Hi, parents and nurseries keep asking us for something that teaches first words without a screen. I'd like a smart toy robot for children from three years that reads a picture card, says the word, and drives as the card tells it: forward, back, left or right. It should record and play back speech, show moods on its face, have a few buttons, and obey our 2.4 GHz remote. Head and arms should take up poses, at least 20 degrees each way, and stay there.

The cards are fixed at 50 x 70 x 0.6 mm, 72 to a set. The picture must stay in view while the card is in, with at least 10 mm left to grip. A card can't cost more than its printing and cutting. For the carton and for small arms: 245 mm tall, 145 mm across in any direction, 550 g at most. It should drive at 0.1 to 0.25 m/s on a hard floor and get over a 1 mm mat edge. Give it 2 hours of play on one 3.7 V lithium cell, charged by USB-C and dead while charging. Children will press the buttons with 10 N, which mustn't tip it. They'll carry it by the head or an arm, with tugs of 30 N, and shove it along with 15 N on one wheel. No gap round a wheel over 5 mm, and no way to the cell without a tool. It has to pass EN 71-1 and EN 62115.

We'll make 100,000 a year, and robot plus cards should leave the factory for under 12 dollars. We're a plastic toy moulder. Our toolroom won't go beyond two side slides in a mould, and assembly is by hand with screwdrivers and small presses. We have no welding or painting line.

---

## What sets the layout

The card is upright in the chest, the drive and cell are in a round base, and the face is in the head. A tray for the card ahead of the torso loses. With a torso radius of 51 mm, a 50 mm card and a base radius of 57 mm, it would be 158 mm deep against 145 allowed.

The cell lies flat under the drive. Stood upright there, its 42 mm length in place of 8 mm thickness would take the height from 220 to 254 mm, over the 245 limit.

Load cases: 15 N at one tread with the gears locked, 30 N at a hand or the head, and 10 N on a button.

## Staying upright and keeping grip

| Option | Result |
|---|---|
| One motor and a castor that turns it in reverse | cannot turn left and right on command |
| Two driven wheels, fixed supports front and rear | with the front 1 mm up on a mat, the tyres hang 0.5 mm clear |
| Two driven wheels, front rollers, sprung rear skid | chosen |

The wheels are 32 mm across on an 82 mm track. Two 10 mm rollers stand 42 mm ahead of the axle and 16 mm from the middle, close behind the buttons. The rear skid is 45 mm behind it, with 3 mm of travel and a spring force of about 0.9 to 1.2 N.

With the mass over the axle, the rollers carry about 0.9 N. A 1 mm edge needs 0.9 × 0.75 = 0.7 N of push, against 2.9 N × 0.6 = 1.7 N of tyre grip.

A side button's outer corner lies about 10.5 mm outside the line from roller to wheel, and the weight 35 mm inside it. Tipping takes 4.7 × 35 / 10.5 = 16 N there. With the rollers only 10 mm from the middle it would take 4.7 × 33 / 15 = 10 N, with nothing in hand. At 16 mm the base curves up past the outer ends of the rollers' pins, so a small guard on each cup covers them.

## One gearbox, used twice

A size 130 brushed motor turns at about 7,600 rpm unloaded on 3.7 V. Three 3:1 stages would give 0.47 m/s, too fast. Four give 81:1, 94 rpm and 0.16 m/s.

- **Torque needed:** even with all the weight on the tyres and a floor that grips better than the 0.6 above, grip ends at 0.8 × 2.35 N × 16 mm = 30 N mm per wheel.
- **Torque available:** 0.6 N mm × 81 × 0.65 = 32 N mm running, and about 100 stalled.
- **Shove:** 15 N × 16 mm / 7.5 mm = 32 N on the last tooth. At 5 mm face width, module 0.5 and a form factor of 0.3, that is 43 MPa, against about 65 MPa for acetal.
- **Axle:** 15 N × 5.6 mm on a 2.5 mm steel axle is 55 MPa in bending, and 15 N × 16 mm is 78 MPa in torsion.

There is no slip clutch; the wider last stage takes its place. The controller switches off a motor that draws over 0.35 A for half a second.

Only 36 mm lies between the gearbox backs, while two motors end to end need 50. The same gearbox turned half round puts the motors side by side, and one set of moulds serves both.

## Reading a card by its own movement

| Option | Result |
|---|---|
| Radio tag in each card | 72 at an assumed 5 cents is 3.60 dollars |
| A sensor for every printed bar | a long row of sensors |
| Bars timed as the card slides in | chosen: three sensors and ink |

Two infrared sensors 6.3 mm apart give the hand's speed, and so each bar's width. A third sees the card at its stop. About 42 mm of the edge passes both, room for seven bars of 5.9 mm pitch, each wide or narrow: 128 codes for 72 cards. They look at the card's edge, 21 mm from the middle, behind the frame of a 36 x 36.5 mm window.

A black guide holds the card in a track 50.8 mm wide and 1 mm deep. About 13 mm stands out of the pocket.

The visor's front is only 0.55 mm behind the path of an upright card. The slot's front wall therefore opens forward by 7 degrees, so that the card can lean clear of a head turned by up to about 18 degrees.

## Poses without motors

Three small servos would take a large share of 12 dollars, and a child would force their gears. The neck and shoulders are set by hand instead, and greased O-rings hold them. Stops allow 25 degrees each way at the neck and 30 at the shoulders.

An arm of about 15 g, 21 mm from its axis, needs 1.5 N mm at 30 degrees. The rings should give about 30 N mm, still to be tested. Their squeeze is only 0.1 mm at the neck and 0.15 mm at the shoulders.

A 30 N tug at the hand, 60 mm below the shoulder, bends the arm's hollow spigot (14.2 outside, 11.2 inside) to 1,800 / 172 = 10 MPa. ABS takes about 40. If the tug swings the arm against its stop, the 5 mm lug takes 1,800 / 15.5 = 116 N, and bends to 116 × 1.7 / 12 = 16 MPa. At the top of the head, 97 mm above the torso, 30 N bends the neck's groove (26 outside, 22.4 inside) to 2,910 / 775 = 4 MPa.

## Pieces, materials and moulds

At 100,000 a year every plastic piece is moulded, in its own colour since there is no paint line. Main shells are 2.2 mm thick. At 3 mm, about 80,000 mm² of skin would add 67 g and use up nearly all the mass in hand.

| Pieces | Material | Process and what it asks |
|---|---|---|
| Head, torso, arms, base, bib, yoke, neck, ears, rim, buttons, door, mask, guide, speaker clamp | ABS | moulded; 0.6 degree draft on most bosses and ribs |
| Visor, ear rings, light strips | PC | moulded, gated out of sight |
| Gears, gearboxes, wheels, skids, rollers, neck foot, shoulder caps | acetal | moulded; stepped gears run on steel pins with grease |
| Tyres | TPE | moulded 0.6 mm small, stretched on |
| Axles | steel C10C | headed with a collar, knurled, nickel plated |
| Skid spring | stainless 304 | coiled |
| Microphone sleeve | silicone | pressed |
| Pads; card | foam; printed board | die cut |
| Boards | FR4 | etched and soldered |

The torso halves and the gearbox case need two slides each, which is the toolroom's limit.

Bought parts are the motors, cell, speaker, microphone, switches, pins, O-rings, screws and the door screw's washer.

## Supply, face and leads

A protected 1 Ah pouch cell, 8 x 30 x 42 mm, feeds a power board with the USB-C socket, charger and slide switch. The load is cut while USB power is present. Aged to 0.8 Ah, the cell would last only 0.8 / 0.5 = 1.6 h at 0.5 A, so the controller must rest the motors between moves and keep the average, radio included, to 0.4 A at most. That gives 0.8 / 0.4 = 2 h.

The main board sits above the motors. It carries the controller, motor bridges and amplifier, and still has to take a radio. This must be a 2.4 GHz transceiver that speaks the remote's protocol, which the buyer has to give us. Fifty blue lamps behind a black mask and a smoked visor make the eyes.

Seven 0.9 mm cores run through the neck's 12 mm bore. The body's leads have at least 50 mm to spare, so that their plugs can be reached with the body lifted.

## Building and opening it

1. Build the drives and skids. Fit them to the lower base with the power board and lamps.
2. Add the light strips, close the base and screw on the main board.
3. Build the head round its ears and neck.
4. Lay the torso front face down, lay in head and arms, and close the back.
5. Plug in the body, set it on the base and drive four screws up from the floor.
6. Fit the cell and its door.

The cell comes out by one captive screw. Four more release the body.

## Check against the brief

| Target | Verdict |
|---|---|
| 245 mm tall, 145 across | met: 220 and about 129 over the arms, or 136 corner to corner with one arm forward and one back |
| 550 g | met by estimate: 480 g |
| Card in view, 10 mm grip | grip met: about 13 mm; view met only for a picture printed within the 36 x 36.5 mm window, which the buyer has yet to confirm |
| Card costs print and cutting only | not costed; the code is only ink |
| 0.1 to 0.25 m/s | 0.16 unloaded, 0.11 at full running torque; to be tested with a low cell |
| 1 mm mat edge | to be tested |
| 2 h on 3.7 V | 1 Ah / 0.4 A = 2.5 h new, and 0.8 / 0.4 = 2 h aged, with nothing in hand by then; to be tested |
| USB-C, dead while charging | provided for; to be tested |
| Poses of 20 degrees | range met: 25 and 30; holding to be tested |
| 10 N on a button | about 16 N at a side button's outer corner, on paper; to be tested |
| 30 N tugs, 15 N shove | arm spigot and lug, neck groove and teeth hold on paper; whole joints to be tested |
| Wheel gaps of 5 mm | met: under 4 mm |
| Cell needs a tool | met: two hooks and a screw hold the door |
| Speech, moods, buttons, driving by card | provided for; to be tested |
| 2.4 GHz remote | missed: its radio is still to be chosen, in step 2 below |
| EN 71-1, EN 62115 | to be tested |
| 100,000 a year | suited: moulded pieces, hand assembly |
| 12 dollars | not costed; printed codes, unpowered joints, brushed motors and the shared gearbox serve it |

Weak spots still open:
- Moves are timed, without encoders. A 5 per cent difference between the wheels over 500 mm turns the robot by 25 / 82 rad, or 17 degrees. Each pair of motors must be trimmed at the factory, or the wheels given encoders.
- The rollers skid sideways when it spins on the spot. With the rear skid they resist by at most 1.8 N × 0.6 × 45 mm = 49 N mm, against 71 from the tyres.
- With the head turned beyond about 18 degrees, the card has to bend past the visor, by an estimated 3 mm at the stop. If cards crease or drag there, the visor must go back or the slot forward.
- The neck's friction depends on 0.1 mm of squeeze, so its bore needs close control. The ring's cord alone can vary by about 0.08 mm, so the groove must also become shallower.

Next steps; 2 holds up the release, and its radio isn't in the model that follows:
1. Press each button at its edge.
2. Get the remote's protocol from the buyer, choose the radio, lay out the main board with it and its aerial, and try it with the remote.
3. Program the pauses and time a run on an aged cell.
4. Cost the robot and its 72 cards from suppliers' quotes before the moulds are ordered.

design.py (build123d, millimetres) builds the pieces and their assembly, and ends with product, the parts list, where each made piece names the folder of its shop programs. Its other words: bodies: what moves as one, the first standing still; joins: how the copies of a body hold; joints: a tree, each at 0 in the pose drawn; stops: copies that meet at the end of a range; couples: gears, screws, belts and cables; followers: pushed along until they touch; rolls: how it runs on the floor; springs: their two ends; cables: drawn only; order: each copy with the way it comes from, and how far; show: about six seconds of the product at work; along: threaded on before the wire is fixed; yearly: how many are made in a year; spec: the ratings, loads, sizes and flows of such a product; drives: what moves each axis. Part 1 of 3:

FILE: design.py
"""Smart card reading toy robot. It faces -y; +x is its left side."""

import math
from bisect import bisect
from functools import cache

from build123d import *


# ---------------------------------------------------------------- pose and ranges
HEAD_TURN, NECK_RANGE = 21, 25
ARM_SWING = {1: 18, -1: -16}
ARM_RANGE = 30

# ---------------------------------------------------------------- mouldings and screws
WALL, COVER_WALL, THIN, RIB, STOUT_RIB = 2.2, 2, 1.5, 1.1, 1.3
SEAT = 1.3  # under a screw's head, where the boss behind it is short
DRAFT = 0.6
PLAY = 0.15
LIP_H, LIP_IN = 1.5, 1.15  # tongue on a seam: its height, and how far it lies under the skin
SCREW_D, PILOT_D, CLEAR_D, BOSS_D = 2.3, 1.84, 2.6, 4.8
SMALL_SCREW_D, SMALL_PILOT_D, SMALL_CLEAR_D, SMALL_BOSS_D = 2, 1.6, 2.3, 4
WELL_D = 5.2  # takes a screw's head or a boss
BOARD_T, READER_T = 1.2, 1
ORING_CORD, GROOVE_W, NECK_GROOVE, SHOULDER_GROOVE = 1.5, 2, 1.25, 1.2  # friction rings that seal nothing, fitted with silicone grease
LEAD_IN = 0.3  # at the mouth of a pressed bore

# ---------------------------------------------------------------- base
BASE_R, BASE_BOTTOM, BASE_SEAM = 57, 3, 21.5
BASE_FLAT_R = 35  # the flat underside
BASE_SHOULDER_R, BASE_SHOULDER_H = 41, 16.5  # the upper quarter ellipse
DECK_Z, DECK_R = 36.4, 46.3  # the seat of the torso
DECK_OPENING, WIRE_PORT, WIRE_PORT_Y = (75, 46, 8), (18, 5, 2), 34.5
GATE_X, GATE_RELIEF = 44.5, (2.6, 6, 0.5)  # room for the gate marks on the torso's rim
STRIP_H, STRIP_ANGLE, STRIP_PROUD = 6, 57, 0.2
STRIP_FLANGE_H, STRIP_IN_R, STRIP_RIBS = 8, 52.7, (18, 33)
TAIL, TAIL_R, TAIL_ANGLE = (3.2, 4), 24, 38  # section, bend and root of the tail that leads a lamp's light into the strip
PRISM, PRISM_PITCH, PRISMS = 0.45, 3, 24  # notches in the strip's back, which turn the light outward
BUTTON_ANGLES, BUTTON_R = (-23, 0, 23), 50.8
BUTTON_W, BUTTON_L, BUTTON_CORNER, BUTTON_PROUD = 11.5, 5.6, 2.3, 1.1
BUTTON_FLANGE_Z, BUTTON_FLANGE_T, BUTTON_PLAY = 28, 1.2, 0.3
BUTTON_BOARD_Z, BUTTON_BOARD_R, BUTTON_BOARD_ANGLE = 22.3, (38, 52.5), 33
BUTTON_SCREW_R, BUTTON_SCREW_ANGLE, TACT_R, STEM_R = 42.5, 12, 49, 50.4
LAMP_BOARD, LAMP_GAP, LAMP_Z = (8, 14), 1.1, 14.5
BASE_SCREWS, BASE_SCREW_Z = ((13, -32), (29.5, 37.5)), 20
WAIST_SCREW, WAIST_BLOCK, CRADLE_H, CRADLE_FLARE = (32.3, 28), 2.6, 3, 8  # driven up closed wells from the floor
MAIN_BOARD, MAIN_SCREW, MAIN_Z = (54, 60), (22, 26), 41.4
POWER_BOARD, POWER_Y, POWER_Z, POWER_SCREWS = (44, 15), 35.5, 11.5, ((-11.5, 39.7), (18, 32))
USB_X, USB_ROOM = 16.4, (13, 13.6)  # USB-C plug body 12.4 x 6.5: width and roof of its porch
CHARGE_LAMP_X, CHARGE_LAMP_ROOM = -17, (4.6, 12)  # the porch through which the two charge lamps are seen
SWITCH_AT, SWITCH_DISH = (-16.3, 34.7), (11, 6, 5.2)
SKID_AT, SKID_TOP, FORK, FORK_CORNER, FORK_TIP, FORK_SLOT = (16, -42), 15.5, (8, 11), 1, (4, 2.5), 4.6  # two fixed skids under the buttons, each a fork with a roller
ROLLER_D, ROLLER_W, ROLLER_CROWN, ROLLER_HUB, ROLLER_PLAY, ROLLER_ROOM, FORK_GRIP = 10, 3, 0.2, (4.4, 3.6), 0.2, 0.5, 0.05
SKID_D, SKID_FLAT, SKID_RAMP, SKID_BORE = 11, 2, 30, (8.4, 3)  # the rear skid
REAR_SKID_Y, REAR_SKID_TOP, REAR_SKID_TRAVEL = 45, 14, 3  # one sprung skid behind
SPRING_WIRE, SPRING_D, SPRING_COILS, SPRING_FREE = 0.4, 6.5, 10, 24  # presses with 0.9 to 1.2 N, so that the tyres keep half the weight
BAY, BAY_Y, BAY_ROOF, CELL_PORT_W = (31.6, 49), 1.5, 15.2, 8.8  # for a pouch cell 803040
DOOR, DOOR_T, DOOR_SCREW_Y, DOOR_EAR_D, DOOR_EAR_Z = (33.2, 52.8), 1.6, -28.5, 7.8, 7.5
DOOR_TAB_X, DOOR_TAB_W, DOOR_HOOK, DOOR_LOBE_D = 10.5, 6, (1.45, 2.65), 14
WASHER_D, WASHER_T, WASHER_ROOM = 4.4, 0.5, 1.2  # keeps the screw in the door
CELL, CELL_Y, CELL_BOARD, PAD, PAD_CORNER = (30, 42, 8), -1.7, 4, (26, 34, 4), 2

# ---------------------------------------------------------------- wheel drive, in its own frame: z is the axle
WHEEL_D, WHEEL_W, TRACK, RIM_D, RIDGE, TYRE_STRETCH = 32, 8, 82, 26, (0.5, 2), 0.6
GEARBOX_X = 18  # the case's back, from the middle of the robot
MODULE, PINION_TEETH, WHEEL_TEETH, SHIFT, BACKLASH = 0.5, 10, 30, 0.3, 0.1
CENTRES = MODULE * (PINION_TEETH + WHEEL_TEETH) / 2
TRAIN_ANGLES = (170, 70, 0, -5)  # from the axle over three pins to the motor
GEAR_W, OUTPUT_W, PINION_W, GEAR_STEP, FIRST_GEAR_Z, GEAR_POST_D = 2, 5, 5.6, 2.6, 2.1, 3.8
CHAMBER_R, CASE_H, CASE_WALL = 8.5, 16, 1.3
PIN_D, PIN_L, AXLE_D, AXLE_L, AXLE_CHAMFER, AXLE_HUB_D, AXLE_COLLAR = 2, 16, 2.5, 26, 0.3, 5, (4, 0.8)
CASE_SCREWS, CASE_SINK = ((-17.4, 10.7), (11, -2), (14, 18.5)), 0.8
CASE_LUGS, LUG_Y, LUG_Z = (-24, 27), 4, 6
MOTOR_D, MOTOR_FLATS, MOTOR_L, MOTOR_CAP, MOTOR_BOSS_D, MOTOR_BOSS_H, MOTOR_SHAFT_L = 20.1, 15.1, 25, 5, 6.1, 1.6, 9  # size 130
MOTOR_TAGS, CRADLE_L, CRUSH, PINION_Z, PINION_CAP = 13.2, 12, 0.04, 2, 1

# ---------------------------------------------------------------- torso
EGG = ((44.4, 33), (46, 37), (48.3, 43.5), (50.2, 52), (51, 62), (51, 70), (50.2, 81), (47.6, 94), (42.6, 106), (36.5, 115.5), (32.2, 120.4), (26, 125.5), (21.5, 128.3))  # radius, height
FLANK = ((48.2, 30), (47.3, 55), (45.7, 76), (43.2, 93), (41, 104), (37.2, 119), (33.6, 131))  # the flat under each arm: x, height
TORSO_TOP = 125.5
BIB_EDGE, BIB_BOTTOM, BIB_FOOT = ((33.8, 66), (34, 80), (32.8, 103), (30.3, 121), (28.5, 131)), 47.8, 12
YOKE_BOTTOM, YOKE_EDGE = 112, ((30.3, 121), (28.5, 131))
RECESS, PANEL_Y = 2.3, -35  # the torso lies this deep under bib and yoke, and is flat behind the pocket
RECESS_STEP = ((-31, 50), (-31, 66), (-28.5, 85), (-23.3, 98), (-17.8, 105), (-11.4, 110), (-3, 113), (1, 114), (1, 50))  # y, z: blunts its edge inside
POCKET_HALF_W, POCKET_FRONT, POCKET_FULL, POCKET_BLEND = 33.5, 50.5, 6, 5
POCKET_Z, POCKET_UP, POCKET_DOWN = 78, (34, 6.5), (32, 5)  # its middle; height and fullness above and below
WINDOW_Z, WINDOW_OUT, WINDOW_IN = 74.5, (43.5, 42, 3.5), (36, 36.5, 2)
CARD, CARD_CORNER, CARD_Z = (50, 70, 0.6), 4.5, 53
SLOT_W, SLOT_T, SLOT_Y = 50.8, 1, -42.35
POCKET_SEAM, WINDOW_ROUND = 0.3, 1  # the seam round the pocket's front, and the window's soft edge
FUNNEL_Z, FUNNEL_LEAN, FUNNEL_FLARE = 93.6, 7, 1.5  # the slot opens forward, so that a card leans clear of the face
RAMP_X, RAIL_X, SILL_RAMP = 8, 23.8, (1, 28)  # ribs and a bevel that lead the card past the window's frame
GUIDE_W, GUIDE_TOP, GUIDE_SCREW_X, GUIDE_SCREW_Z = 53.2, 107.2, 29, (64, 86)
GUIDE_RAMP = (1, 4.2)  # depth and length of the lead-in, which ends close under the slot's rear lip and behind it, so that a leaning card meets no ledge
READER_BOARD, READER_AT, READER_Y, READER_SCREW_Z = (12, 53), (18.5, 78), -39.35, (63.5, 87.5)
SENSOR_X, SENSOR_Z, SENSOR_WINDOW = 21, (101, 94.7, 55.5), (3.8, 3.2)  # two time the bars as they pass, one sees the card at its stop
READER_PLUG_Z, READER_PORT, READER_PINS = 75.5, (7, 14), (2.4, 10.5)
YOKE_SCREW, YOKE_BOSS_Y = (11, 115.4), 26.6
TORSO_SCREWS, TORSO_SCREW_Y = ((37, 56), (21, 103)), -14
SPEAKER_D, SPEAKER_Z, SPEAKER_Y, SPEAKER_SCREW_X, GRILLE_PITCH, GRILLE_SLOT = 36, 76, 43, 23, 4, 1.8
CLAMP_DEPTH, SPEAKER_PAD, SPEAKER_PAD_GAP = 7, (31, 1), 0.7  # the foam ring's bore and thickness, and the room left for it
MIC_Z, MIC_Y, SLEEVE_D, SLEEVE_L = 104.5, 38.8, 8, 4

# ---------------------------------------------------------------- arms, in their own frame: z is the shoulder's axis
SHOULDER_X, SHOULDER_Z, SHOULDER_TILT = 41, 104, 12
ARM_L, ARM_W, ARM_T, ARM_TOP, ARM_FULL = 77, 38.5, 14.5, 17, 2.4
ARM_GAP, ARM_SEAM, ARM_WALL, ARM_SCREW_Y = 0.3, 1.8, 1.7, -44
PEG_D, PEG_L, PEG_KEY, BEARING_T = 14.4, 11.5, (8, 2.6), 3.4  # seats an O-ring 12 x 1.5
SPIGOT_D, SPIGOT_TOP, SOCKET_Z, BEARING_W = 14.2, 8, 4, 19.6
CAP_D, ARM_LUG_D, ARM_LUG_L, ARM_LUG_AT = 19, 5, 2.8, 15.5

# ---------------------------------------------------------------- neck and head; the head's origin is between the ears
HEAD_Z = 169
NECK_D, NECK_FLANGE_D, NECK_FLANGE_Z = 45, 50, 137.5
JOURNAL_D, NECK_BORE_D, NECK_FOOT_D, NECK_FOOT_T, NECK_LUG, NECK_SCREW = 28.5, 12, 35, 3, (19, 19), (6.8, 6.8)  # seats an O-ring 26 x 1.5
NECK_END_PLAY, NECK_STOP_T, NECK_KEY_T = 0.4, 3, 2.6
CLASP_AT, CLASP_H, CLASP_BACK = (5.5, 10.5, 15.5), 21, 7  # the ribs that carry neck and ears
NECKLINE = 28.5  # how far the bib's collar dips to the front
# An oval: half width, height above and below the ears, fullness above and below.
HEAD_OVAL, FACE_OVAL = (57.3, 51, 42.5, 2.25, 2.3), (48.4, 44.8, 39.2, 2.05, 2.35)
RIM_OVAL, VISOR_OVAL = (47.3, 43.8, 38.2, 2.05, 2.35), (43.2, 39.3, 34, 2.05, 2.35)
BROW = ((0, 0), (6, 0.035), (12, 0.125), (18, 0.3), (24, 0.6), (29, 1))  # depth, and share of the way from the head's oval to the face's
FACE_Y, RIM_EDGE_Y, VISOR_EDGE_Y, VISOR_FRONT_Y = -29, -31, -33.4, -41.5
HEAD_BACK, HEAD_BACK_FULL = 46, 2.15
FLANGE_W, FLANGE_T = 1.5, 1.2  # of visor and mask, under the rim
RIM_SCREW_ANGLES, RIM_BOSS_L = (40, 140, 220, 320), 3.5
HEAD_SCREWS, HEAD_SCREW_Y = ((22, 28), (22, -21)), -11
EYE_X, EYE_Z, DOT_PITCH, DOTS, DOT_D = 21, 5.4, 3.8, 5, 2.6
FACE_BOARD, FACE_BOARD_Y, FACE_SCREW = (74, 30), -24.1, (33.5, 11.5)
DOT_DEPTH, EYE_FLARE = 2.2, 20  # shallow cells in a flared dish, so that the eyes are seen from the side
EAR_D, EAR_FACE, EAR_RING_D, EAR_CAP_D = 39.5, 61.2, 30.6, 25.5
EAR_ROOT, EAR_FLANGE_D, EAR_FLOOR, EAR_BOARD_D, EAR_BOARD_Z, EAR_LED_R = 45.5, 43.4, 58.8, 26, 53.6, 8.5

X, Y, Z = Vector(1, 0, 0), Vector(0, 1, 0), Vector(0, 0, 1)
SIDES = (1, -1)
FRONT, REAR = -1, 1
BOTTOM = (Align.CENTER, Align.CENTER, Align.MIN)
TOP = (Align.CENTER, Align.CENTER, Align.MAX)


# ================================================================ features that all mouldings use
def sin(degrees):
    return math.sin(math.radians(degrees))


def cos(degrees):
    return math.cos(math.radians(degrees))


def tan(degrees):
    return math.tan(math.radians(degrees))


def corners(x, y):
    return [(sx * x, sy * y) for sy in SIDES for sx in SIDES]


def pairs(*points):
    return [(side * x, z) for x, z in points for side in SIDES]


def post(at, way, d, length, draft=DRAFT):
    """A round boss or core pin: d across at its free end, growing with the draft toward its root."""
    plane = Plane(at, z_dir=way)
    return Solid.make_cone(d / 2, d / 2 + length * tan(draft), length, plane) if draft else Solid.make_cylinder(d / 2, length, plane)


def bore(at, way, d, length):
    return post(at, way, d, length, 0)


def pilot(at, way, length, d=PILOT_D):
    """The cored hole for a thread-forming screw, narrowing from its mouth."""
    return post(at, way, d, length, -DRAFT)


def rib(at, way, across, wide, thick, length, draft=DRAFT):
    """A rib or block: wide by thick at its free end, growing with the draft toward its root."""
    grow, normal = length * tan(draft), across.cross(way)
    plane = Plane(Vector(at) - across * wide / 2 - normal * thick / 2, x_dir=across, z_dir=normal)
    return Solid.make_wedge(wide, length, thick, -grow, -grow, wide + grow, thick + grow, plane)


def span(x0, x1, y0, y1, z0, z1):
    """A block between two limits on each axis."""
    return Solid.make_box(abs(x1 - x0), abs(y1 - y0), abs(z1 - z0), Plane((min(x0, x1), min(y0, y1), min(z0, z1))))


def rounded(plane, wide, high, corner):
    """A rectangle with round corners, as an outline on that plane."""
    outline = Wire.make_rect(wide, high)
    return plane * outline.fillet_2d(corner, outline.vertices())


def pocket(plane, wide, high, corner, length, draft=DRAFT):
    """A round-cornered block that grows with the draft along the plane's normal."""
    grow = length * tan(draft)
    return Solid.make_loft([rounded(plane, wide, high, corner), rounded(plane.offset(length), wide + 2 * grow, high + 2 * grow, corner + grow)], ruled=True)


def turned(*points):
    """A solid of revolution about z, from the corners (radius, height) of its section."""
    return Solid.revolve(Face(Wire.make_polygon([(r, 0, z) for r, z in points])), 360, Axis.Z)


def prism(points, half):
    """A bar along x, half as long to each side, from the corners (y, z) of its section."""
    return Solid.extrude(Face(Wire.make_polygon([(-half, y, z) for y, z in points])), X * 2 * half)


def pressed_bore(d, depth):
    """A bore up from z = 0, with a lead-in."""
    return turned((0, 0), (d / 2 + LEAD_IN, 0), (d / 2, LEAD_IN), (d / 2, depth), (0, depth))


def within(skin, features):
    """Bosses and ribs, cut off where they would break through the skin."""
    return [solid for feature in features for solid in (feature & skin).solids()]


def set_in(points, inset):
    """Points of a rising curve (x, height), moved square to it toward the middle."""
    curve = Edge.make_spline([(x, 0, z) for x, z in points])
    return [curve @ (k / 24) + (curve % (k / 24)).cross(Y) * inset for k in range(25)]


def facing(at, way, across=X):
    return Plane(at, x_dir=across, z_dir=way).location


def on_base(angle, r=0, z=0):
    """A place on the base, that many degrees from the front; its -y points outward."""
    return Rot(Z=angle) * Pos(0, -r, z)


# ================================================================ torso
SHOULDER = Plane((SHOULDER_X, 0, SHOULDER_Z), x_dir=Y, z_dir=(cos(SHOULDER_TILT), 0, sin(SHOULDER_TILT))).location
SHOULDERS = {1: SHOULDER, -1: Rot(Z=180) * SHOULDER}
NECK_SEAT = TORSO_TOP - RECESS
SLOT_FRONT, SLOT_BACK = SLOT_Y - SLOT_T / 2, SLOT_Y + SLOT_T / 2
GUIDE_SCREWS = pairs(*[(GUIDE_SCREW_X, z) for z in GUIDE_SCREW_Z])
READER_SCREWS = [(SENSOR_X, z) for z in READER_SCREW_Z]


def level(side, top, bottom):
    """The room between two heights, closing in from the seam by the draft."""
    return rib((0, -side, (top + bottom) / 2), Y * side, X, 140, top - bottom + 2 * tan(DRAFT), 70, -DRAFT)


@cache
def egg(side, inset, top, bottom):
    """The front or rear half of the torso's egg, that far under its skin."""
    line = set_in(EGG, inset)
    with BuildPart() as half:
        with BuildSketch(Plane.XZ):
            with BuildLine():
                Spline([(p.X, p.Z) for p in line])
                Polyline((line[-1].X, line[-1].Z), (0, line[-1].Z), (0, line[0].Z), (line[0].X, line[0].Z))
            make_face()
        revolve(axis=Axis((0, 0, 0), Z * side), revolution_arc=180)
        add(level(side, top, bottom), mode=Mode.INTERSECT)
    return half.part


def flanks(side, inset):
    """What the flats under the arms take off the egg; they lean in from the seam by the draft."""
    cuts = []
    for hand in SIDES:
        line = [Vector(hand * p.X, 0, p.Z) for p in set_in(FLANK, inset)]
        outline = Wire([Edge.make_spline(line), *Wire.make_polygon([line[-1], line[-1] + X * hand * 30, line[0] + X * hand * 30, line[0]], close=False).edges()])
        cuts.append(Solid.extrude(Face(outline), Vector(-hand * tan(1), side, 0) * 60))
    return cuts


def bib_field(side, grow):
    """The outline of the bib (front) or the yoke (rear), drawn through the torso."""
    edge, bottom = (BIB_EDGE, BIB_BOTTOM) if side == FRONT else (YOKE_EDGE, YOKE_BOTTOM)
    outlines = []
    for y, more in ((-side, 0), (60 * side, 61 * tan(DRAFT))):
        out = grow + more
        left = [Vector(x + out, y, z) for x, z in edge]
        right = [Vector(-p.X, y, p.Z) for p in left]
        foot, rise = Vector(BIB_FOOT, y, bottom - out), (left[1] - left[0]).normalized()
        reach = (left[0].X - foot.X, left[0].Z - foot.Z)
        edges = [Edge.make_line(foot - X * 2 * BIB_FOOT, foot), Edge.make_line(left[-1], right[-1])]
        for hand, line in zip(SIDES, (left, right)):
            start, up = Vector(hand * foot.X, y, foot.Z), Vector(hand * rise.X, 0, rise.Z)
            edges += [Edge.make_bezier(start, start + X * hand * 0.7 * reach[0], line[0] - up * 0.7 * reach[1], line[0]), Edge.make_spline(line)]
        outlines.append(Wire(edges))
    return Solid.make_loft(outlines, ruled=True)


@cache
def torso_skin(side, inset=0.0, bottom=DECK_Z):
    """One white half of the torso as a solid, that far under its surface, with the recess for bib or yoke."""
    with BuildPart() as recess:
        add(bib_field(side, PLAY + inset))
        under = egg(side, RECESS + inset, NECK_SEAT - inset * BEARING_T / WALL, DECK_Z + 1)
        add(under.cut(span(-60, 60, PANEL_Y + inset, -70, 0, 140)) if side == FRONT else under, mode=Mode.SUBTRACT)
        if side == FRONT and inset == WALL:
            add(prism(RECESS_STEP, 60), mode=Mode.SUBTRACT)
    with BuildPart() as skin:
        add(egg(side, inset, TORSO_TOP - inset, bottom))
        add(flanks(side, inset), mode=Mode.SUBTRACT)
        add(recess.part, mode=Mode.SUBTRACT)
    return skin.part


def torso_seam(inset, y0, y1):
    """The outline of the torso's seam below the shoulders, that far under the skin, from y0 to y1."""
    line = set_in(FLANK, inset)
    outline = Wire([Edge.make_spline(line), *Wire.make_polygon([line[-1], (0, 0, line[-1].Z), (0, 0, line[0].Z), line[0]], close=False).edges()])
    half = Solid.extrude(Pos(Y=y0) * Face(outline), Y * (y1 - y0)) & span(0, 60, -9, 9, TORSO_SCREWS[0][1] - 8, SHOULDER_Z - ARM_LUG_AT - ARM_LUG_D)
    return half.fuse(half.mirror(Plane.YZ))


def shoulder_bearings(side):
    """A box behind each shoulder: its two cross walls bear the peg at both ends."""
    boxes = []
    for hand in SIDES:
        way, middle, deep = X * side * hand, Vector(0, 0, -PEG_L / 2 - 0.2), PEG_L - 0.8
        box = rib(middle, way, Y, BEARING_W, deep, 40).cut(rib(middle + Z * 0.2, way, Y, BEARING_W - 2 * THIN, deep - 2 * (BEARING_T - 0.6), 40, -DRAFT))
        boxes.append(SHOULDERS[hand] * box)
    return boxes


def split_bore(d, start, length):
    """A bore along z that the plane x = 0 splits; its edges there are eased, so that the shells close without nipping the O-ring."""
    r = d / 2
    ease = Wire.make_polygon([(x, hand * y, start) for hand in SIDES for x, y in ((3 * hand, r - 1.1), (0, r + 0.4), (-3 * hand, r - 1.1))])
    return bore((0, 0, start), Z, d, length).fuse(Solid.extrude(Face(ease), Z * length))


def torso_notches():
    """The bores of neck and shoulders, and the slots whose ends stop the arms: half of each in each shell."""
    end, side_room = ARM_LUG_AT * sin(ARM_RANGE) + ARM_LUG_D / 2 + 0.03, ARM_LUG_D / 2 + 0.4
    shoulder = (split_bore(PEG_D + 2 * PLAY, -PEG_L - 1.5, 70), span(-end, end, -ARM_LUG_AT - side_room, side_room - ARM_LUG_AT * cos(ARM_RANGE), -6, 54))
    return [Rot(Z=90) * split_bore(JOURNAL_D + 2 * PLAY, NECK_SEAT - 6, 60), *(SHOULDERS[hand] * notch for hand in SIDES for notch in shoulder)]


def waist_pilots(side):
    return [pilot((x, side * WAIST_SCREW[1], DECK_Z - 20), Z, 26.8, PILOT_D + 40 * tan(DRAFT)) for x in (WAIST_SCREW[0], -WAIST_SCREW[0])]


def waist_blocks(side):
    return [rib((x, side * (WAIST_SCREW[1] - WAIST_BLOCK), DECK_Z + 4), Y * side, X, BOSS_D, 8, 16) for x in (WAIST_SCREW[0], -WAIST_SCREW[0])]


def yoke_cups(side, d, start):
    return [post((x, side * start, z), Y * side, d, 14) for x, z in pairs(YOKE_SCREW)]


def torso_wells(d, start):
    return [post((x, start, z), Y, d, 70) for x, z in pairs(*TORSO_SCREWS)]


def make_torso_front():
    inside = torso_skin(FRONT, 0.5)
    with BuildPart() as shell:
        add(torso_skin(FRONT))
        add(torso_skin(FRONT, WALL, DECK_Z - 1), mode=Mode.SUBTRACT)
        add(torso_seam(LIP_IN, -1, LIP_H).cut(torso_seam(WALL - 0.1, -2, 3)))  # tongue
        bosses = [post((x, TORSO_SCREW_Y, z), -Y, BOSS_D, 30) for x, z in pairs(*TORSO_SCREWS)]
        pads = [post((x, PANEL_Y + WALL + 0.3, z), -Y, 6, 3) for x, z in GUIDE_SCREWS]
        add(within(inside, [*bosses, *pads, *waist_blocks(FRONT), *shoulder_bearings(FRONT), *yoke_cups(FRONT, WELL_D + 2.6, YOKE_BOSS_Y - SEAT)]))
        add(torso_notches(), mode=Mode.SUBTRACT)
        add([*yoke_cups(FRONT, WELL_D, YOKE_BOSS_Y), *waist_pilots(FRONT)], mode=Mode.SUBTRACT)
        add([pilot((x, TORSO_SCREW_Y, z), -Y, 10) for x, z in pairs(*TORSO_SCREWS)], mode=Mode.SUBTRACT)
        add([bore((x, -20, z), -Y, CLEAR_D, 20) for x, z in (*GUIDE_SCREWS, *pairs(YOKE_SCREW))], mode=Mode.SUBTRACT)
        add([post((x, READER_Y + READER_T, z), Y, SMALL_BOSS_D, PANEL_Y - READER_Y) for x, z in READER_SCREWS])  # carry the reader
        add([pilot((x, READER_Y + READER_T, z), Y, 4.6, SMALL_PILOT_D) for x, z in READER_SCREWS], mode=Mode.SUBTRACT)
        add(pocket(Plane((SENSOR_X, PANEL_Y + 3, READER_PLUG_Z), x_dir=X, z_dir=-Y), *READER_PORT, 1.5, 4), mode=Mode.SUBTRACT)
    return shell.part


def grille():
    slots = []
    for k in range(-3, 4):
        wide = 2 * math.sqrt((SPEAKER_D / 2 - 2.5) ** 2 - (abs(k) * GRILLE_PITCH + GRILLE_SLOT / 2) ** 2)
        slots.append(pocket(Plane((0, SPEAKER_Y + 1, SPEAKER_Z + k * GRILLE_PITCH), x_dir=X, z_dir=Y), wide, GRILLE_SLOT, 0.8, 9, 0))
    return slots


def make_torso_rear():
    inside = torso_skin(REAR, 0.5)
    stop_x = NECK_LUG[1] * sin(NECK_RANGE) + NECK_LUG[0] / 2 * cos(NECK_RANGE)
    with BuildPart() as shell:
        add(torso_skin(REAR))
        add(torso_skin(REAR, WALL, DECK_Z - 1), mode=Mode.SUBTRACT)
        add(torso_seam(LIP_IN - PLAY, -1, LIP_H + 0.2), mode=Mode.SUBTRACT)  # rebate
        neck_stops = [rib((hand * (stop_x + NECK_STOP_T / 2 + 0.03), 10, NECK_SEAT - 4.5), Y, X, NECK_STOP_T, 7, 22) for hand in SIDES]
        speaker_seat = post((0, SPEAKER_Y - THIN, SPEAKER_Z), Y, SPEAKER_D + 2.6, 12).cut(
            bore((0, SPEAKER_Y, SPEAKER_Z), -Y, SPEAKER_D + 2 * PLAY, 3), post((0, SPEAKER_Y + 11, SPEAKER_Z), -Y, SPEAKER_D - 3, 12))
        clamp_bosses = [post((hand * SPEAKER_SCREW_X, SPEAKER_Y - CLAMP_DEPTH, SPEAKER_Z), Y, BOSS_D, 14) for hand in SIDES]
        mic_seat = post((0, MIC_Y - 4.5, MIC_Z), Y, SLEEVE_D + 2.4, 12)
        add(within(inside, [*waist_blocks(REAR), *shoulder_bearings(REAR), *neck_stops, speaker_seat, *clamp_bosses, mic_seat, *yoke_cups(REAR, WELL_D + 2.6, YOKE_BOSS_Y - SEAT)]))
        add(within(inside.fuse(span(-41, 41, TORSO_SCREW_Y - 1, 0, 45, 112)), torso_wells(WELL_D + 2.4, TORSO_SCREW_Y)))
        add(torso_notches(), mode=Mode.SUBTRACT)
        add([*torso_wells(WELL_D, TORSO_SCREW_Y + THIN), *yoke_cups(REAR, WELL_D, YOKE_BOSS_Y), *waist_pilots(REAR), *grille()], mode=Mode.SUBTRACT)
        add([bore((x, TORSO_SCREW_Y - 1, z), Y, CLEAR_D, 4) for x, z in pairs(*TORSO_SCREWS)], mode=Mode.SUBTRACT)
        add([bore((x, 20, z), Y, CLEAR_D, 12) for x, z in pairs(YOKE_SCREW)], mode=Mode.SUBTRACT)
        add([pilot((hand * SPEAKER_SCREW_X, SPEAKER_Y - CLAMP_DEPTH, SPEAKER_Z), Y, 7.2) for hand in SIDES], mode=Mode.SUBTRACT)
        add([post((0, MIC_Y, MIC_Z), -Y, SLEEVE_D - 0.3, 6, 0.5), bore((0, MIC_Y - 1, MIC_Z), Y, 1.5, 10)], mode=Mode.SUBTRACT)
    return shell.part


@cache
def egg_line():
    curve = Edge.make_spline([(r, 0, z) for r, z in EGG])
    points = [curve @ (k / 400) for k in range(401)]
    return [p.Z for p in points], [p.X for p in points]


def bib_radius(angle, z):
    """The bib's skin: the egg, blended into the full, round-cornered block of the card pocket."""
    heights, radii = egg_line()
    k = bisect(heights, z)
    plain = radii[k - 1] + (radii[k] - radii[k - 1]) * (z - heights[k - 1]) / (heights[k] - heights[k - 1])
    high, full = POCKET_UP if z > POCKET_Z else POCKET_DOWN
    left = max(1 - (abs(z - POCKET_Z) / high) ** full, 0)
    block = (left / (abs(sin(angle) / POCKET_HALF_W) ** POCKET_FULL + abs(cos(angle) / POCKET_FRONT) ** POCKET_FULL)) ** (1 / POCKET_FULL)
    return max(plain, block) + max(POCKET_BLEND - abs(plain - block), 0) ** 2 / (4 * POCKET_BLEND)


@cache
def bib_skin(inset=0.0):
    """The bib's skin as a solid, that far under its surface: a loft through level sections."""
    rows, low, sections = 40, BIB_BOTTOM - 3 - inset, []
    for row in range(rows + 1):
        z = low + (TORSO_TOP + 0.5 - inset - low) * row / rows
        points = []
        for angle in range(-90, 91, 5):
            r = bib_radius(angle, z)
            if inset:  # the largest radius at which a ball of that radius stays under the skin
                near = [(a * inset / 4, b * inset / 4) for a in range(-3, 4) for b in range(-3, 4) if a * a + b * b < 16]
                r = min(bib_radius(angle + math.degrees(a / r), z + b) - math.sqrt(inset**2 - a * a - b * b) for a, b in near)
            points.append(Vector(r * sin(angle), -r * cos(angle), z))
        sections.append(Wire([Edge.make_spline(points, parameters=list(range(len(points)))), Edge.make_line(points[-1], points[0])]))
    return Solid.make_loft(sections) & level(FRONT, TORSO_TOP - inset, DECK_Z)


def window(grow, start):
    """The window's sloping cheeks, from y = start forward."""
    depth = -POCKET_FRONT - SLOT_FRONT
    outlines = []
    for y in (start, -POCKET_FRONT - 3):
        share = (y - SLOT_FRONT) / depth
        wide, high, corner = (a + (b - a) * share for a, b in zip(WINDOW_IN, WINDOW_OUT))
        outlines.append(rounded(Plane((0, y, WINDOW_Z), x_dir=X, z_dir=-Y), wide + 2 * grow, high + 2 * grow, corner + grow))
    return Solid.make_loft(outlines, ruled=True)


def card_slot():
    """A funnel: as narrow as the track at the window's frame, and open to the front at its mouth."""
    high, mean = 50, (tan(FUNNEL_LEAN) + tan(FUNNEL_FLARE)) / 2
    foot = Plane((0, SLOT_Y, FUNNEL_Z)) * Wire.make_rect(SLOT_W, SLOT_T)
    mouth = Plane((0, SLOT_Y + high * (tan(FUNNEL_FLARE) - mean), FUNNEL_Z + high)) * Wire.make_rect(SLOT_W + 2 * high * tan(FUNNEL_FLARE), SLOT_T + 2 * high * mean)
    return Solid.make_loft([foot, mouth], ruled=True)


def frame_bevels():
    """What is taken off the back of the window's frame, at its sill and on top, so that a bowed card slides past."""
    deep, angle = SILL_RAMP
    slope = (WINDOW_OUT[1] - WINDOW_IN[1]) / 2 / (POCKET_FRONT + SLOT_FRONT)
    sill, top = WINDOW_Z - WINDOW_IN[1] / 2 - deep * slope, WINDOW_Z + WINDOW_IN[1] / 2 + THIN
    bevels = []
    for z, forward, half in ((sill, deep, WINDOW_IN[0] / 2 - 0.5), (top + 0.4, 0.5, RAMP_X - RIB)):
        low = z - (forward + 0.3) / tan(angle)
        bevels.append(prism([(SLOT_FRONT - forward, z), (SLOT_FRONT + 0.3, low), (SLOT_FRONT + 0.3, z + 1), (SLOT_FRONT - forward, z + 1)], half))
    return bevels


def card_ribs():
    """Two rails that keep the card's edges before the sensors, and two ramps from the slot down to the window's frame."""
    ribs = [(x, CARD_Z + 3) for x in (RAIL_X, -RAIL_X)] + [(x, FUNNEL_Z - 0.1) for x in (RAMP_X, -RAMP_X)]
    return [rib((x, SLOT_FRONT, low + 30), -Y, X, RIB, 60, 10) for x, low in ribs]


def collar_hole(side):
    """Round behind the neck; an ellipse in front, which leaves a white collar."""
    r, plane = NECK_D / 2 + 0.3, Plane((0, 0, NECK_SEAT - 4))
    return Solid.extrude(Face(Wire(Edge.make_ellipse(r, NECKLINE, plane) if side == FRONT else Edge.make_circle(r, plane))), Z * 40)


def pocket_seam():
    """A fine notch, open to the front, from each end of the slot down the pocket's side."""
    floor = SLOT_BACK + POCKET_SEAM
    outline = (bib_skin(POCKET_SEAM) & span(-60, 60, floor, -60, 0, TORSO_TOP)).faces().filter_by(Plane.XZ).sort_by(Axis.Y)[-1]
    return [span(hand * SLOT_W / 2, hand * 40, floor, floor - 3, BIB_BOTTOM, GUIDE_TOP + 10).cut(Solid.extrude(outline, -Y * 3)) for hand in SIDES]


def make_bib():
    with BuildPart() as bib:
        add(bib_skin())
        add(bib_skin(COVER_WALL), mode=Mode.SUBTRACT)
        add(bib_field(FRONT, 0), mode=Mode.INTERSECT)
        bosses = [post((x, PANEL_Y - THIN, z), -Y, BOSS_D - 0.2, 14) for x, z in GUIDE_SCREWS]
        add(within(bib_skin(0.8), [window(THIN, SLOT_FRONT), *card_ribs(), *bosses, *yoke_cups(FRONT, BOSS_D, YOKE_BOSS_Y)]))
        add(window(0, SLOT_FRONT + 1), mode=Mode.SUBTRACT)
        fillet(bib.faces().sort_by(SortBy.AREA)[-1].inner_wires()[0].edges(), WINDOW_ROUND)
        add([card_slot(), *frame_bevels(), collar_hole(FRONT)], mode=Mode.SUBTRACT)
        add(pocket_seam(), mode=Mode.SUBTRACT)
        add([pilot((x, PANEL_Y - THIN, z), -Y, 6.7) for x, z in GUIDE_SCREWS], mode=Mode.SUBTRACT)
        add([pilot((x, -YOKE_BOSS_Y, z), -Y, 5.4) for x, z in pairs(YOKE_SCREW)], mode=Mode.SUBTRACT)
    return bib.part


def make_yoke():
    with BuildPart() as yoke:
        add(egg(REAR, 0, TORSO_TOP, 100))
        add(egg(REAR, COVER_WALL, TORSO_TOP - COVER_WALL, 99), mode=Mode.SUBTRACT)
        add(bib_field(REAR, 0), mode=Mode.INTERSECT)
        add(within(egg(REAR, 0.8, TORSO_TOP - 0.8, 98), yoke_cups(REAR, BOSS_D, YOKE_BOSS_Y)))
        add(collar_hole(REAR), mode=Mode.SUBTRACT)
        add([pilot((x, YOKE_BOSS_Y, z), Y, 5.4) for x, z in pairs(YOKE_SCREW)], mode=Mode.SUBTRACT)
    return yoke.part


def make_card_guide():
    back, low, ear = SLOT_BACK + THIN, CARD_Z - THIN, PANEL_Y - THIN
    flare, foot = GUIDE_RAMP[0], GUIDE_TOP - GUIDE_RAMP[1]
    with BuildPart() as guide:
        with BuildSketch(Plane.XZ.offset(-back - flare)):  # the plate that the card slides on
            with Locations((0, (low + GUIDE_TOP) / 2)):
                RectangleRounded(GUIDE_W, GUIDE_TOP - low, CARD_CORNER + THIN)
        extrude(amount=flare + THIN + SLOT_T)
        with BuildSketch(Plane.XZ.offset(-SLOT_BACK)):  # leaves two rails and the bottom stop
            with Locations((0, CARD_Z + CARD[1] / 2)):
                RectangleRounded(SLOT_W, CARD[1], CARD_CORNER)
        extrude(amount=SLOT_T, mode=Mode.SUBTRACT)
        before = ((SLOT_FRONT, foot), (SLOT_BACK, foot), (SLOT_BACK + flare, GUIDE_TOP), (SLOT_FRONT, GUIDE_TOP))
        behind = ((back, low), (back, foot), (back + flare, GUIDE_TOP), (back + flare, low))
        add([prism(before, GUIDE_W / 2), prism(behind, GUIDE_W / 2)], mode=Mode.SUBTRACT)  # lead-in: above the rails the plate leans back
        for x, z in GUIDE_SCREWS:  # feet under the bib's bosses
            hand = math.copysign(1, x)
            leg = [Plane((hand * (GUIDE_W / 2 - THIN / 2 + lean), y, z), x_dir=X, z_dir=Y) * Wire.make_rect(THIN, long) for y, lean, long in ((back, 0, 7.2), (PANEL_Y, 0.06, 7))]
            add(Solid.make_loft(leg, ruled=True))
            add([span(hand * SLOT_W / 2, x, ear, PANEL_Y, z - 2.3, z + 2.3), bore((x, ear, z), Y, 4.6, THIN)])
            add(bore((x, ear, z), Y, CLEAR_D, THIN), mode=Mode.SUBTRACT)
        openings = [rib((SENSOR_X, back, z), -Y, X, *size, THIN) for z, size in (*((z, SENSOR_WINDOW) for z in SENSOR_Z), (READER_PLUG_Z, READER_PINS))]
        openings += [bore((x, back, z), -Y, SMALL_BOSS_D + 0.6, THIN) for x, z in READER_SCREWS]
        add(openings, mode=Mode.SUBTRACT)  # for the reader's sensors, pins and screw heads, all behind the window's frame
    return guide.part


def make_card():
    with BuildPart() as card:
        with BuildSketch():
            RectangleRounded(CARD[0], CARD[1], CARD_CORNER)
        extrude(amount=CARD[2])
    return card.part


def make_speaker_clamp():
    ring = CLAMP_DEPTH - SPEAKER_RIM_BACK - SPEAKER_PAD_GAP
    with BuildPart() as clamp:
        with BuildSketch():
            Circle(SPEAKER_D / 2 + 1)
            SlotCenterToCenter(2 * SPEAKER_SCREW_X, 6.5)
        extrude(amount=-THIN, taper=-1)
        add(post((0, 0, ring), -Z, SPEAKER_D - 0.3, ring, 1))  # presses the foam ring on the basket's rim
        add(post((0, 0, -2), Z, SPEAKER_D - 3.5, ring + 2.2, 1), mode=Mode.SUBTRACT)
        with Locations((SPEAKER_SCREW_X, 0), (-SPEAKER_SCREW_X, 0)):
            Hole(CLEAR_D / 2)
    return clamp.part


def make_speaker_pad():
    with BuildPart() as pad:
        Cylinder(SPEAKER_D / 2, SPEAKER_PAD[1], align=BOTTOM)
        Hole(SPEAKER_PAD[0] / 2)
    return pad.part


def make_mic_sleeve():
    with BuildPart() as sleeve:
        Cylinder(SLEEVE_D / 2, SLEEVE_L, align=TOP)
        with Locations((0, 0, -1)):
            Cylinder(ELECTRET_MIC_D / 2 - 0.1, SLEEVE_L, align=TOP, mode=Mode.SUBTRACT)
        Hole(1.5)
    return sleeve.part


# ================================================================ arms
def on_arm(angle, inset):
    """A point of the arm's outline, a full oval: across, and along from the shoulder."""
    r = (abs(sin(angle)) ** ARM_FULL + abs(cos(angle)) ** ARM_FULL) ** (-1 / ARM_FULL)
    return (ARM_W / 2 - inset) * r * sin(angle), (ARM_L / 2 - inset) * r * cos(angle) + ARM_TOP - ARM_L / 2


def arm_outline(inset, z):
    return Wire([Edge.make_spline([(*on_arm(angle, inset), z) for angle in range(0, 360, 15)], periodic=True)])


@cache
def arm_skin(inset=0.0):
    """The outer half of an arm as a solid, that far under its skin: a loft through half ellipses."""
    sections = []
    for angle in (1.5, *range(10, 171, 10), 178.5):
        half, y = on_arm(angle, inset)
        high = half * (ARM_T - inset) / (ARM_W / 2 - inset)
        points = [Vector(half * cos(a) * (1 - 0.01 * sin(a)), y, ARM_SEAM + high * sin(a)) for a in range(0, 181, 15)]
        sections.append(Wire([Edge.make_spline(points, parameters=list(range(len(points)))), Edge.make_line(points[-1], points[0])]))
    return Solid.make_loft(sections)


ARM_SCREWS = ((0, ARM_SEAM), (ARM_SCREW_Y, ARM_SEAM + 2.2))  # along the arm, and where the halves meet


def peg_key(inset, top):
    """The round-cornered square in the peg, from that height to the peg's end."""
    across, corner = PEG_KEY
    return pocket(Plane((0, 0, top), x_dir=X, z_dir=-Z), across - 2 * inset, across - 2 * inset, corner - inset, top + PEG_L)


def make_arm_outer():
    with BuildPart() as arm:
        add(arm_skin())
        add(arm_skin(ARM_WALL), mode=Mode.SUBTRACT)
        socket = post((0, 0, SOCKET_Z), Z, SPIGOT_D + 2 * (PLAY + RIB), 14).cut(post((0, 0, SOCKET_Z), Z, SPIGOT_D + 2 * PLAY, 14, -DRAFT))  # takes the peg's spigot
        add(within(arm_skin(0.7), [socket, *(post((0, y, z), Z, BOSS_D, 16) for y, z in ARM_SCREWS)]))
        add([pilot((0, y, z), Z, 11.2 - z) for y, z in ARM_SCREWS], mode=Mode.SUBTRACT)
    return arm.part


def make_arm_inner():
    y, top = ARM_SCREWS[1]
    with BuildPart() as arm:
        add(Solid.make_loft([arm_outline(0.9, ARM_GAP), arm_outline(0.05, ARM_SEAM)], ruled=True))
        add(Solid.extrude(Face(arm_outline(ARM_WALL + 0.35, ARM_SEAM), [arm_outline(ARM_WALL + 1.55, ARM_SEAM)]), Z * LIP_H))  # tongue
        add(post((0, 0, ARM_GAP), -Z, PEG_D + 0.1, PEG_L + ARM_GAP - GROOVE_W, -DRAFT))
        add(post((0, 0, -PEG_L), Z, PEG_D - 2 * SHOULDER_GROOVE, GROOVE_W))  # seat of the O-ring
        add(post((0, 0, ARM_SEAM), Z, SPIGOT_D + PLAY, SPIGOT_TOP - ARM_SEAM, -DRAFT).cut(post((0, 0, ARM_SEAM), Z, SPIGOT_D - 2 * THIN, SPIGOT_TOP)))  # carries a pull on the hand into the peg
        add(post((0, -ARM_LUG_AT, -ARM_LUG_L), Z, ARM_LUG_D, ARM_LUG_L + ARM_GAP))  # runs in the torso's slot
        add(post((0, -ARM_LUG_AT, THIN - ARM_LUG_L), Z, ARM_LUG_D - 2 * THIN, 6), mode=Mode.SUBTRACT)
        add(peg_key(0, ARM_SEAM), mode=Mode.SUBTRACT)
        add(bore((0, y, ARM_SEAM), Z, WELL_D + 2.6, top - ARM_SEAM))
        add(bore((0, y, top - THIN), -Z, WELL_D, 3), mode=Mode.SUBTRACT)
        add(post((0, y, top), -Z, CLEAR_D, 6), mode=Mode.SUBTRACT)
    return arm.part


CAP_TOP = ARM_SEAM - 0.2  # ends short of the arm's boss, so that the screw clamps the peg


def make_shoulder_cap():
    with BuildPart() as cap:
        with Locations((0, 0, -PEG_L)):
            Cylinder(CAP_D / 2, COVER_WALL, align=TOP)
        add(peg_key(0.1, CAP_TOP))  # turns it with the arm, so that the screw stays tight
        add(post((0, 0, CAP_TOP - THIN), -Z, WELL_D - 0.2, PEG_L + 3), mode=Mode.SUBTRACT)
        Hole(CLEAR_D / 2 - 0.1)
    return cap.part


# ================================================================ neck and head
def between(a, b, share):
    return tuple(u + (v - u) * share for u, v in zip(a, b))


def grown(size, by):
    return (size[0] + by, size[1] + by, size[2] + by, *size[3:])


def on_oval(size, angle):
    high, full = (size[1], size[3]) if sin(angle) > 0 else (size[2], size[4])
    r = (abs(cos(angle)) ** full + abs(sin(angle)) ** full) ** (-1 / full)
    return size[0] * r * cos(angle), high * r * sin(angle)


def oval(size, y):
    points = [(x, y, z) for angle in range(-90, 270, 15) for x, z in [on_oval(size, angle)]]
    return Wire([Edge.make_spline(points, periodic=True, parameters=list(range(len(points) + 1)))])


def oval_plate(size, y0, y1, taper=0):
    return Solid.make_loft([oval(size, y0), oval(grown(size, -taper), y1)], ruled=True)


@cache
def head_skin(side, inset=0.0):
    """The front or rear half of the head as a solid, that far under its skin."""
    if side == FRONT:
        rows = []
        for k, (depth, share) in enumerate(BROW):
            (d0, s0), (d1, s1) = BROW[max(k - 1, 0)], BROW[min(k + 1, len(BROW) - 1)]
            slopes = [(a - b) * (s1 - s0) / (d1 - d0) for a, b in zip(HEAD_OVAL[:3], FACE_OVAL[:3])]
            size = between(HEAD_OVAL, FACE_OVAL, share)
            rows.append(oval((*(v - inset * math.hypot(1, s) for v, s in zip(size, slopes)), *size[3:]), -depth))
        skin = Solid.make_loft(rows)
        return skin & span(-70, 70, FACE_Y + inset, 1, -70, 70) if inset else skin
    size, rows = grown(HEAD_OVAL, -inset), []
    for angle in range(0, 89, 8):
        r = (cos(angle) ** HEAD_BACK_FULL + sin(angle) ** HEAD_BACK_FULL) ** (-1 / HEAD_BACK_FULL)
        share = r * cos(angle) * (1 - 0.015 * sin(angle))  # leans in from the seam by the draft
        rows.append(oval((*(v * share for v in size[:3]), *size[3:]), (HEAD_BACK - inset) * r * sin(angle)))
    return Solid.make_loft(rows)


EARS = {hand: Rot(Z=90 - 90 * hand) * Plane((0, 0, 0), x_dir=Y, z_dir=X).location for hand in SIDES}
RIM_SCREWS = [on_oval(between(RIM_OVAL, VISOR_OVAL, 0.5), angle) for angle in RIM_SCREW_ANGLES]
FACE_SCREWS = [(x, EYE_Z + z) for x, z in corners(*FACE_SCREW)]
EYE_DOTS = [(hand * EYE_X + (i - DOTS // 2) * DOT_PITCH, (j - DOTS // 2) * DOT_PITCH) for hand in (-1, 1) for i in range(DOTS) for j in range(DOTS)]


def head_notches():
    """The holes for ears and neck, half in each shell."""
    return [bore((0, 0, NECK_FLANGE_Z - HEAD_Z), -Z, NECK_D + 2 * PLAY, 50), *(EARS[hand] * bore((0, 0, EAR_ROOT + 1), Z, EAR_D + 2 * PLAY, 50) for hand in SIDES)]


def clasps(side, place, d, flange_d, low, high, key):
    """Seven ribs round a flange between low and high on a z axis: six are slotted for it, the middle one is its key."""
    back, hook, root, neck = low - CLASP_BACK - 1, d / 2 - THIN, flange_d / 2 + PLAY, d / 2 + PLAY
    slot = turned((0, back), (hook, back), (hook, low - 0.16), (root, low - 0.08), (root, high + 0.08), (neck, high + 0.13), (neck, low + 30), (0, low + 30))

    def clasp(y, thick):
        return rib((side * 8, y, low - CLASP_BACK + CLASP_H / 2), X * side, Y, thick, CLASP_H, 32)

    ribs = [clasp(hand * y, STOUT_RIB).cut(slot) for y in CLASP_AT for hand in SIDES]
    return [place * r for r in (*ribs, clasp(0, key).cut(bore((0, 0, back), Z, 2 * neck, 40)))]


def head_clasps(side):
    neck = Plane((0, 0, NECK_FLANGE_Z + THIN - HEAD_Z), x_dir=Y, z_dir=-Z).location
    ribs = clasps(side, neck, NECK_D, NECK_FLANGE_D, 0, THIN, NECK_KEY_T)
    for hand in SIDES:
        ribs += clasps(side * hand, EARS[hand], EAR_D, EAR_FLANGE_D, EAR_ROOT, EAR_ROOT + THIN, RIB)
    return ribs


def rim_cups(d, start):
    return [post((x, start, z), -Y, d, start - FACE_Y + 1) for x, z in RIM_SCREWS]


def head_wells(d, start):
    return [post((x, start, z), Y, d, 70) for x, z in pairs(*HEAD_SCREWS)]


def make_head_front():
    with BuildPart() as shell:
        add(head_skin(FRONT))
        add(head_skin(FRONT, WALL), mode=Mode.SUBTRACT)
        add(oval_plate(grown(HEAD_OVAL, -LIP_IN), -0.3, LIP_H).cut(oval_plate(grown(HEAD_OVAL, 0.1 - WALL), -2, 3)))  # tongue
        bosses = [post((x, HEAD_SCREW_Y, z), -Y, BOSS_D, 20) for x, z in pairs(*HEAD_SCREWS)]
        add(within(head_skin(FRONT, 0.5), [*bosses, *head_clasps(FRONT), *rim_cups(SMALL_BOSS_D + 2.7, FACE_Y + RIM_BOSS_L + THIN)]))
        add([*head_notches(), *rim_cups(SMALL_BOSS_D + 0.3, FACE_Y + RIM_BOSS_L)], mode=Mode.SUBTRACT)
        add([bore((x, FACE_Y, z), Y, SMALL_CLEAR_D, RIM_BOSS_L + THIN) for x, z in RIM_SCREWS], mode=Mode.SUBTRACT)
        add([pilot((x, HEAD_SCREW_Y, z), -Y, 10) for x, z in pairs(*HEAD_SCREWS)], mode=Mode.SUBTRACT)
        add(pocket(Plane((0, FACE_Y - 1, EYE_Z), x_dir=X, z_dir=Y), FACE_BOARD[0] + 1.5, FACE_BOARD[1] + 1.5, 3, WALL + 2), mode=Mode.SUBTRACT)
    return shell.part

def make_head_rear():
    inside = head_skin(REAR, 0.5)
    with BuildPart() as shell:
        add(head_skin(REAR))
        add(head_skin(REAR, WALL), mode=Mode.SUBTRACT)
        add(oval_plate(grown(HEAD_OVAL, PLAY - LIP_IN), -1, LIP_H + 0.2), mode=Mode.SUBTRACT)  # rebate
        add(within(inside, head_clasps(REAR)))
        add(within(inside.fuse(span(-30, 30, HEAD_SCREW_Y - 1, 0, -27, 34)), head_wells(WELL_D + 2.4, HEAD_SCREW_Y)))
        add([*head_notches(), *head_wells(WELL_D, HEAD_SCREW_Y + THIN)], mode=Mode.SUBTRACT)
        add([bore((x, HEAD_SCREW_Y - 1, z), Y, CLEAR_D, 4) for x, z in pairs(*HEAD_SCREWS)], mode=Mode.SUBTRACT)
    return shell.part


def make_visor_rim():
    crown = grown(between(RIM_OVAL, VISOR_OVAL, 0.5), 0.15)
    bosses = [post((x, FACE_Y + RIM_BOSS_L, z), -Y, SMALL_BOSS_D, RIM_BOSS_L + 2 * FLANGE_T + 0.1) for x, z in RIM_SCREWS]
    with BuildPart() as rim:
        add(Solid.make_loft([oval(grown(RIM_OVAL, 0.4), FACE_Y), oval(RIM_OVAL, RIM_EDGE_Y), oval(crown, VISOR_EDGE_Y + 0.6), oval(grown(VISOR_OVAL, 0.5), VISOR_EDGE_Y - 0.2)], ruled=True))
        add(oval_plate(VISOR_OVAL, FACE_Y + 1, VISOR_EDGE_Y - 1), mode=Mode.SUBTRACT)
        add(oval_plate(grown(VISOR_OVAL, FLANGE_W + PLAY), FACE_Y + 1, FACE_Y - 2 * FLANGE_T), mode=Mode.SUBTRACT)  # takes the flanges of visor and mask
        add(within(oval_plate(grown(RIM_OVAL, -1), FACE_Y, VISOR_EDGE_Y).fuse(span(-60, 60, FACE_Y, 0, -60, 60)), bosses))
        add([pilot((x, FACE_Y + RIM_BOSS_L, z), -Y, 5.2, SMALL_PILOT_D) for x, z in RIM_SCREWS], mode=Mode.SUBTRACT)
    return rim.part


def visor_dome(inset):
    """A barrel through the visor's edge and its crown."""
    sag, half_h = VISOR_EDGE_Y - VISOR_FRONT_Y, (VISOR_OVAL[1] + VISOR_OVAL[2]) / 2
    across, upright = ((half**2 + sag**2) / (2 * sag) for half in (VISOR_OVAL[0] + 1, half_h + 1))
    centre = Vector(0, VISOR_FRONT_Y + upright, VISOR_OVAL[1] - half_h)
    arc = [centre + Vector(0, -cos(a), sin(a)) * (upright - inset) for a in (-35, 0, 35)]
    axis_y = VISOR_FRONT_Y + across
    section = Face(Wire([Edge.make_three_point_arc(*arc), *Wire.make_polygon([arc[2], (0, axis_y, arc[2].Z), (0, axis_y, arc[0].Z), arc[0]], close=False).edges()]))
    axis = Axis((0, axis_y, 0), Z)
    return Solid.revolve(section.rotate(axis, -35), 70, axis)


def rim_keys():
    return [bore((x, FACE_Y + 1, z), -Y, SMALL_BOSS_D + 0.45, 1 + 2 * FLANGE_T) for x, z in RIM_SCREWS]


def make_visor():
    foot = FACE_Y - FLANGE_T
    with BuildPart() as visor:
        add(oval_plate(grown(VISOR_OVAL, -PLAY), foot, VISOR_FRONT_Y - 1, 0.15))
        add(visor_dome(0), mode=Mode.INTERSECT)
        add(oval_plate(grown(VISOR_OVAL, FLANGE_W), foot, foot - FLANGE_T))
        add(oval_plate(grown(VISOR_OVAL, -PLAY - THIN), foot + 1, VISOR_FRONT_Y - 1, 0.2) & visor_dome(1.6), mode=Mode.SUBTRACT)
        add(rim_keys(), mode=Mode.SUBTRACT)
    return visor.part


def eye_dishes(grow, floor, mouth):
    """The flared dish in front of each eye, from its floor forward."""
    wide = DOTS * DOT_PITCH + 2 * grow
    return [pocket(Plane((hand * EYE_X, floor, EYE_Z), x_dir=X, z_dir=-Y), wide, wide, 2 + grow, floor - mouth, EYE_FLARE) for hand in SIDES]


def make_dot_mask():
    with BuildPart() as mask:
        add(oval_plate(grown(VISOR_OVAL, FLANGE_W), FACE_Y, FACE_Y - FLANGE_T))
        add(rim_keys(), mode=Mode.SUBTRACT)
        add(eye_dishes(0.6, FACE_BOARD_Y - 0.2, FACE_Y))
        add([post((x, FACE_BOARD_Y, z), -Y, SMALL_BOSS_D + 0.4, FACE_BOARD_Y - FACE_Y) for x, z in FACE_SCREWS])
        add(eye_dishes(0, FACE_BOARD_Y - DOT_DEPTH, FACE_Y - FLANGE_T - 1), mode=Mode.SUBTRACT)
        add([post((x, FACE_BOARD_Y - DOT_DEPTH, EYE_Z + z), Y, DOT_D, DOT_DEPTH) for x, z in EYE_DOTS], mode=Mode.SUBTRACT)  # a cell for each lamp
        add([pilot((x, FACE_BOARD_Y, z), -Y, 5.3, SMALL_PILOT_D) for x, z in FACE_SCREWS], mode=Mode.SUBTRACT)
    return mask.part


def flange_keys(d, z, key):
    """The two notches by which ribs keep a flange from turning."""
    return [span(side * (d / 2 + 0.05), side * d, -key / 2 - 0.35, key / 2 + 0.35, z - 1, z + THIN + 1) for side in SIDES]


def make_ear_pod():
    r, seat, floor = EAR_D / 2, EAR_RING_D / 2 + PLAY, EAR_FLOOR - THIN
    with BuildPart() as pod:
        with BuildSketch(Plane.XZ):
            with BuildLine():
                Polyline((r - 0.3, EAR_FACE - 5), (r, EAR_ROOT + THIN), (EAR_FLANGE_D / 2, EAR_ROOT + THIN), (EAR_FLANGE_D / 2, EAR_ROOT), (r - 1.7, EAR_ROOT), (r - 2, floor - 1.5), (r - 3.2, floor),
                         (4.1, floor), (4, EAR_BOARD_Z), (WELL_D / 2 + 0.06, EAR_BOARD_Z), (WELL_D / 2, EAR_FLOOR), (seat, EAR_FLOOR), (seat, EAR_FACE), (seat + 0.6, EAR_FACE))
                ThreePointArc((seat + 0.6, EAR_FACE), (r - 1.3, EAR_FACE - 1.9), (r - 0.3, EAR_FACE - 5))
            make_face()
        revolve(axis=Axis.Z)
        with Locations((0, 0, EAR_FLOOR)), PolarLocations(EAR_LED_R + 1, 4):  # let the light through
            Hole(4)
        add(flange_keys(EAR_D, EAR_ROOT, RIB), mode=Mode.SUBTRACT)
    return pod.part


def make_ear_ring():
    with BuildPart() as ring:
        with Locations((0, 0, EAR_FLOOR)):
            Cylinder(EAR_RING_D / 2, EAR_FACE + 0.2 - EAR_FLOOR, align=BOTTOM)
        fillet(ring.edges().sort_by(Axis.Z)[-1], 0.5)
        with Locations((0, 0, EAR_FLOOR + FLANGE_T)):
            Cylinder(EAR_CAP_D / 2 + PLAY, 3, align=BOTTOM, mode=Mode.SUBTRACT)
        with Locations((0, 0, EAR_FLOOR)):
            Hole(WELL_D / 2)
    return ring.part


def make_ear_cap():
    r, under = EAR_CAP_D / 2, EAR_FLOOR + FLANGE_T
    with BuildPart() as cap:
        with BuildSketch(Plane.XZ):
            with BuildLine():
                Polyline((0, EAR_FACE + 1.2), (0, under), (r, under), (r, EAR_FACE + 0.3), (r - 0.6, EAR_FACE + 0.8))
                TangentArc((0, EAR_FACE + 1.2), (r - 0.6, EAR_FACE + 0.8), tangent=(1, 0))
            make_face()
        revolve(axis=Axis.Z)
        add(post((0, 0, EAR_BOARD_Z + 0.3), Z, BOSS_D, under - EAR_BOARD_Z))  # ends short of the board, so that the screw clamps the ring
        add(pilot((0, 0, EAR_BOARD_Z), Z, 7.4), mode=Mode.SUBTRACT)
    return cap.part


NECK_BOTTOM = NECK_SEAT - BEARING_T - NECK_END_PLAY
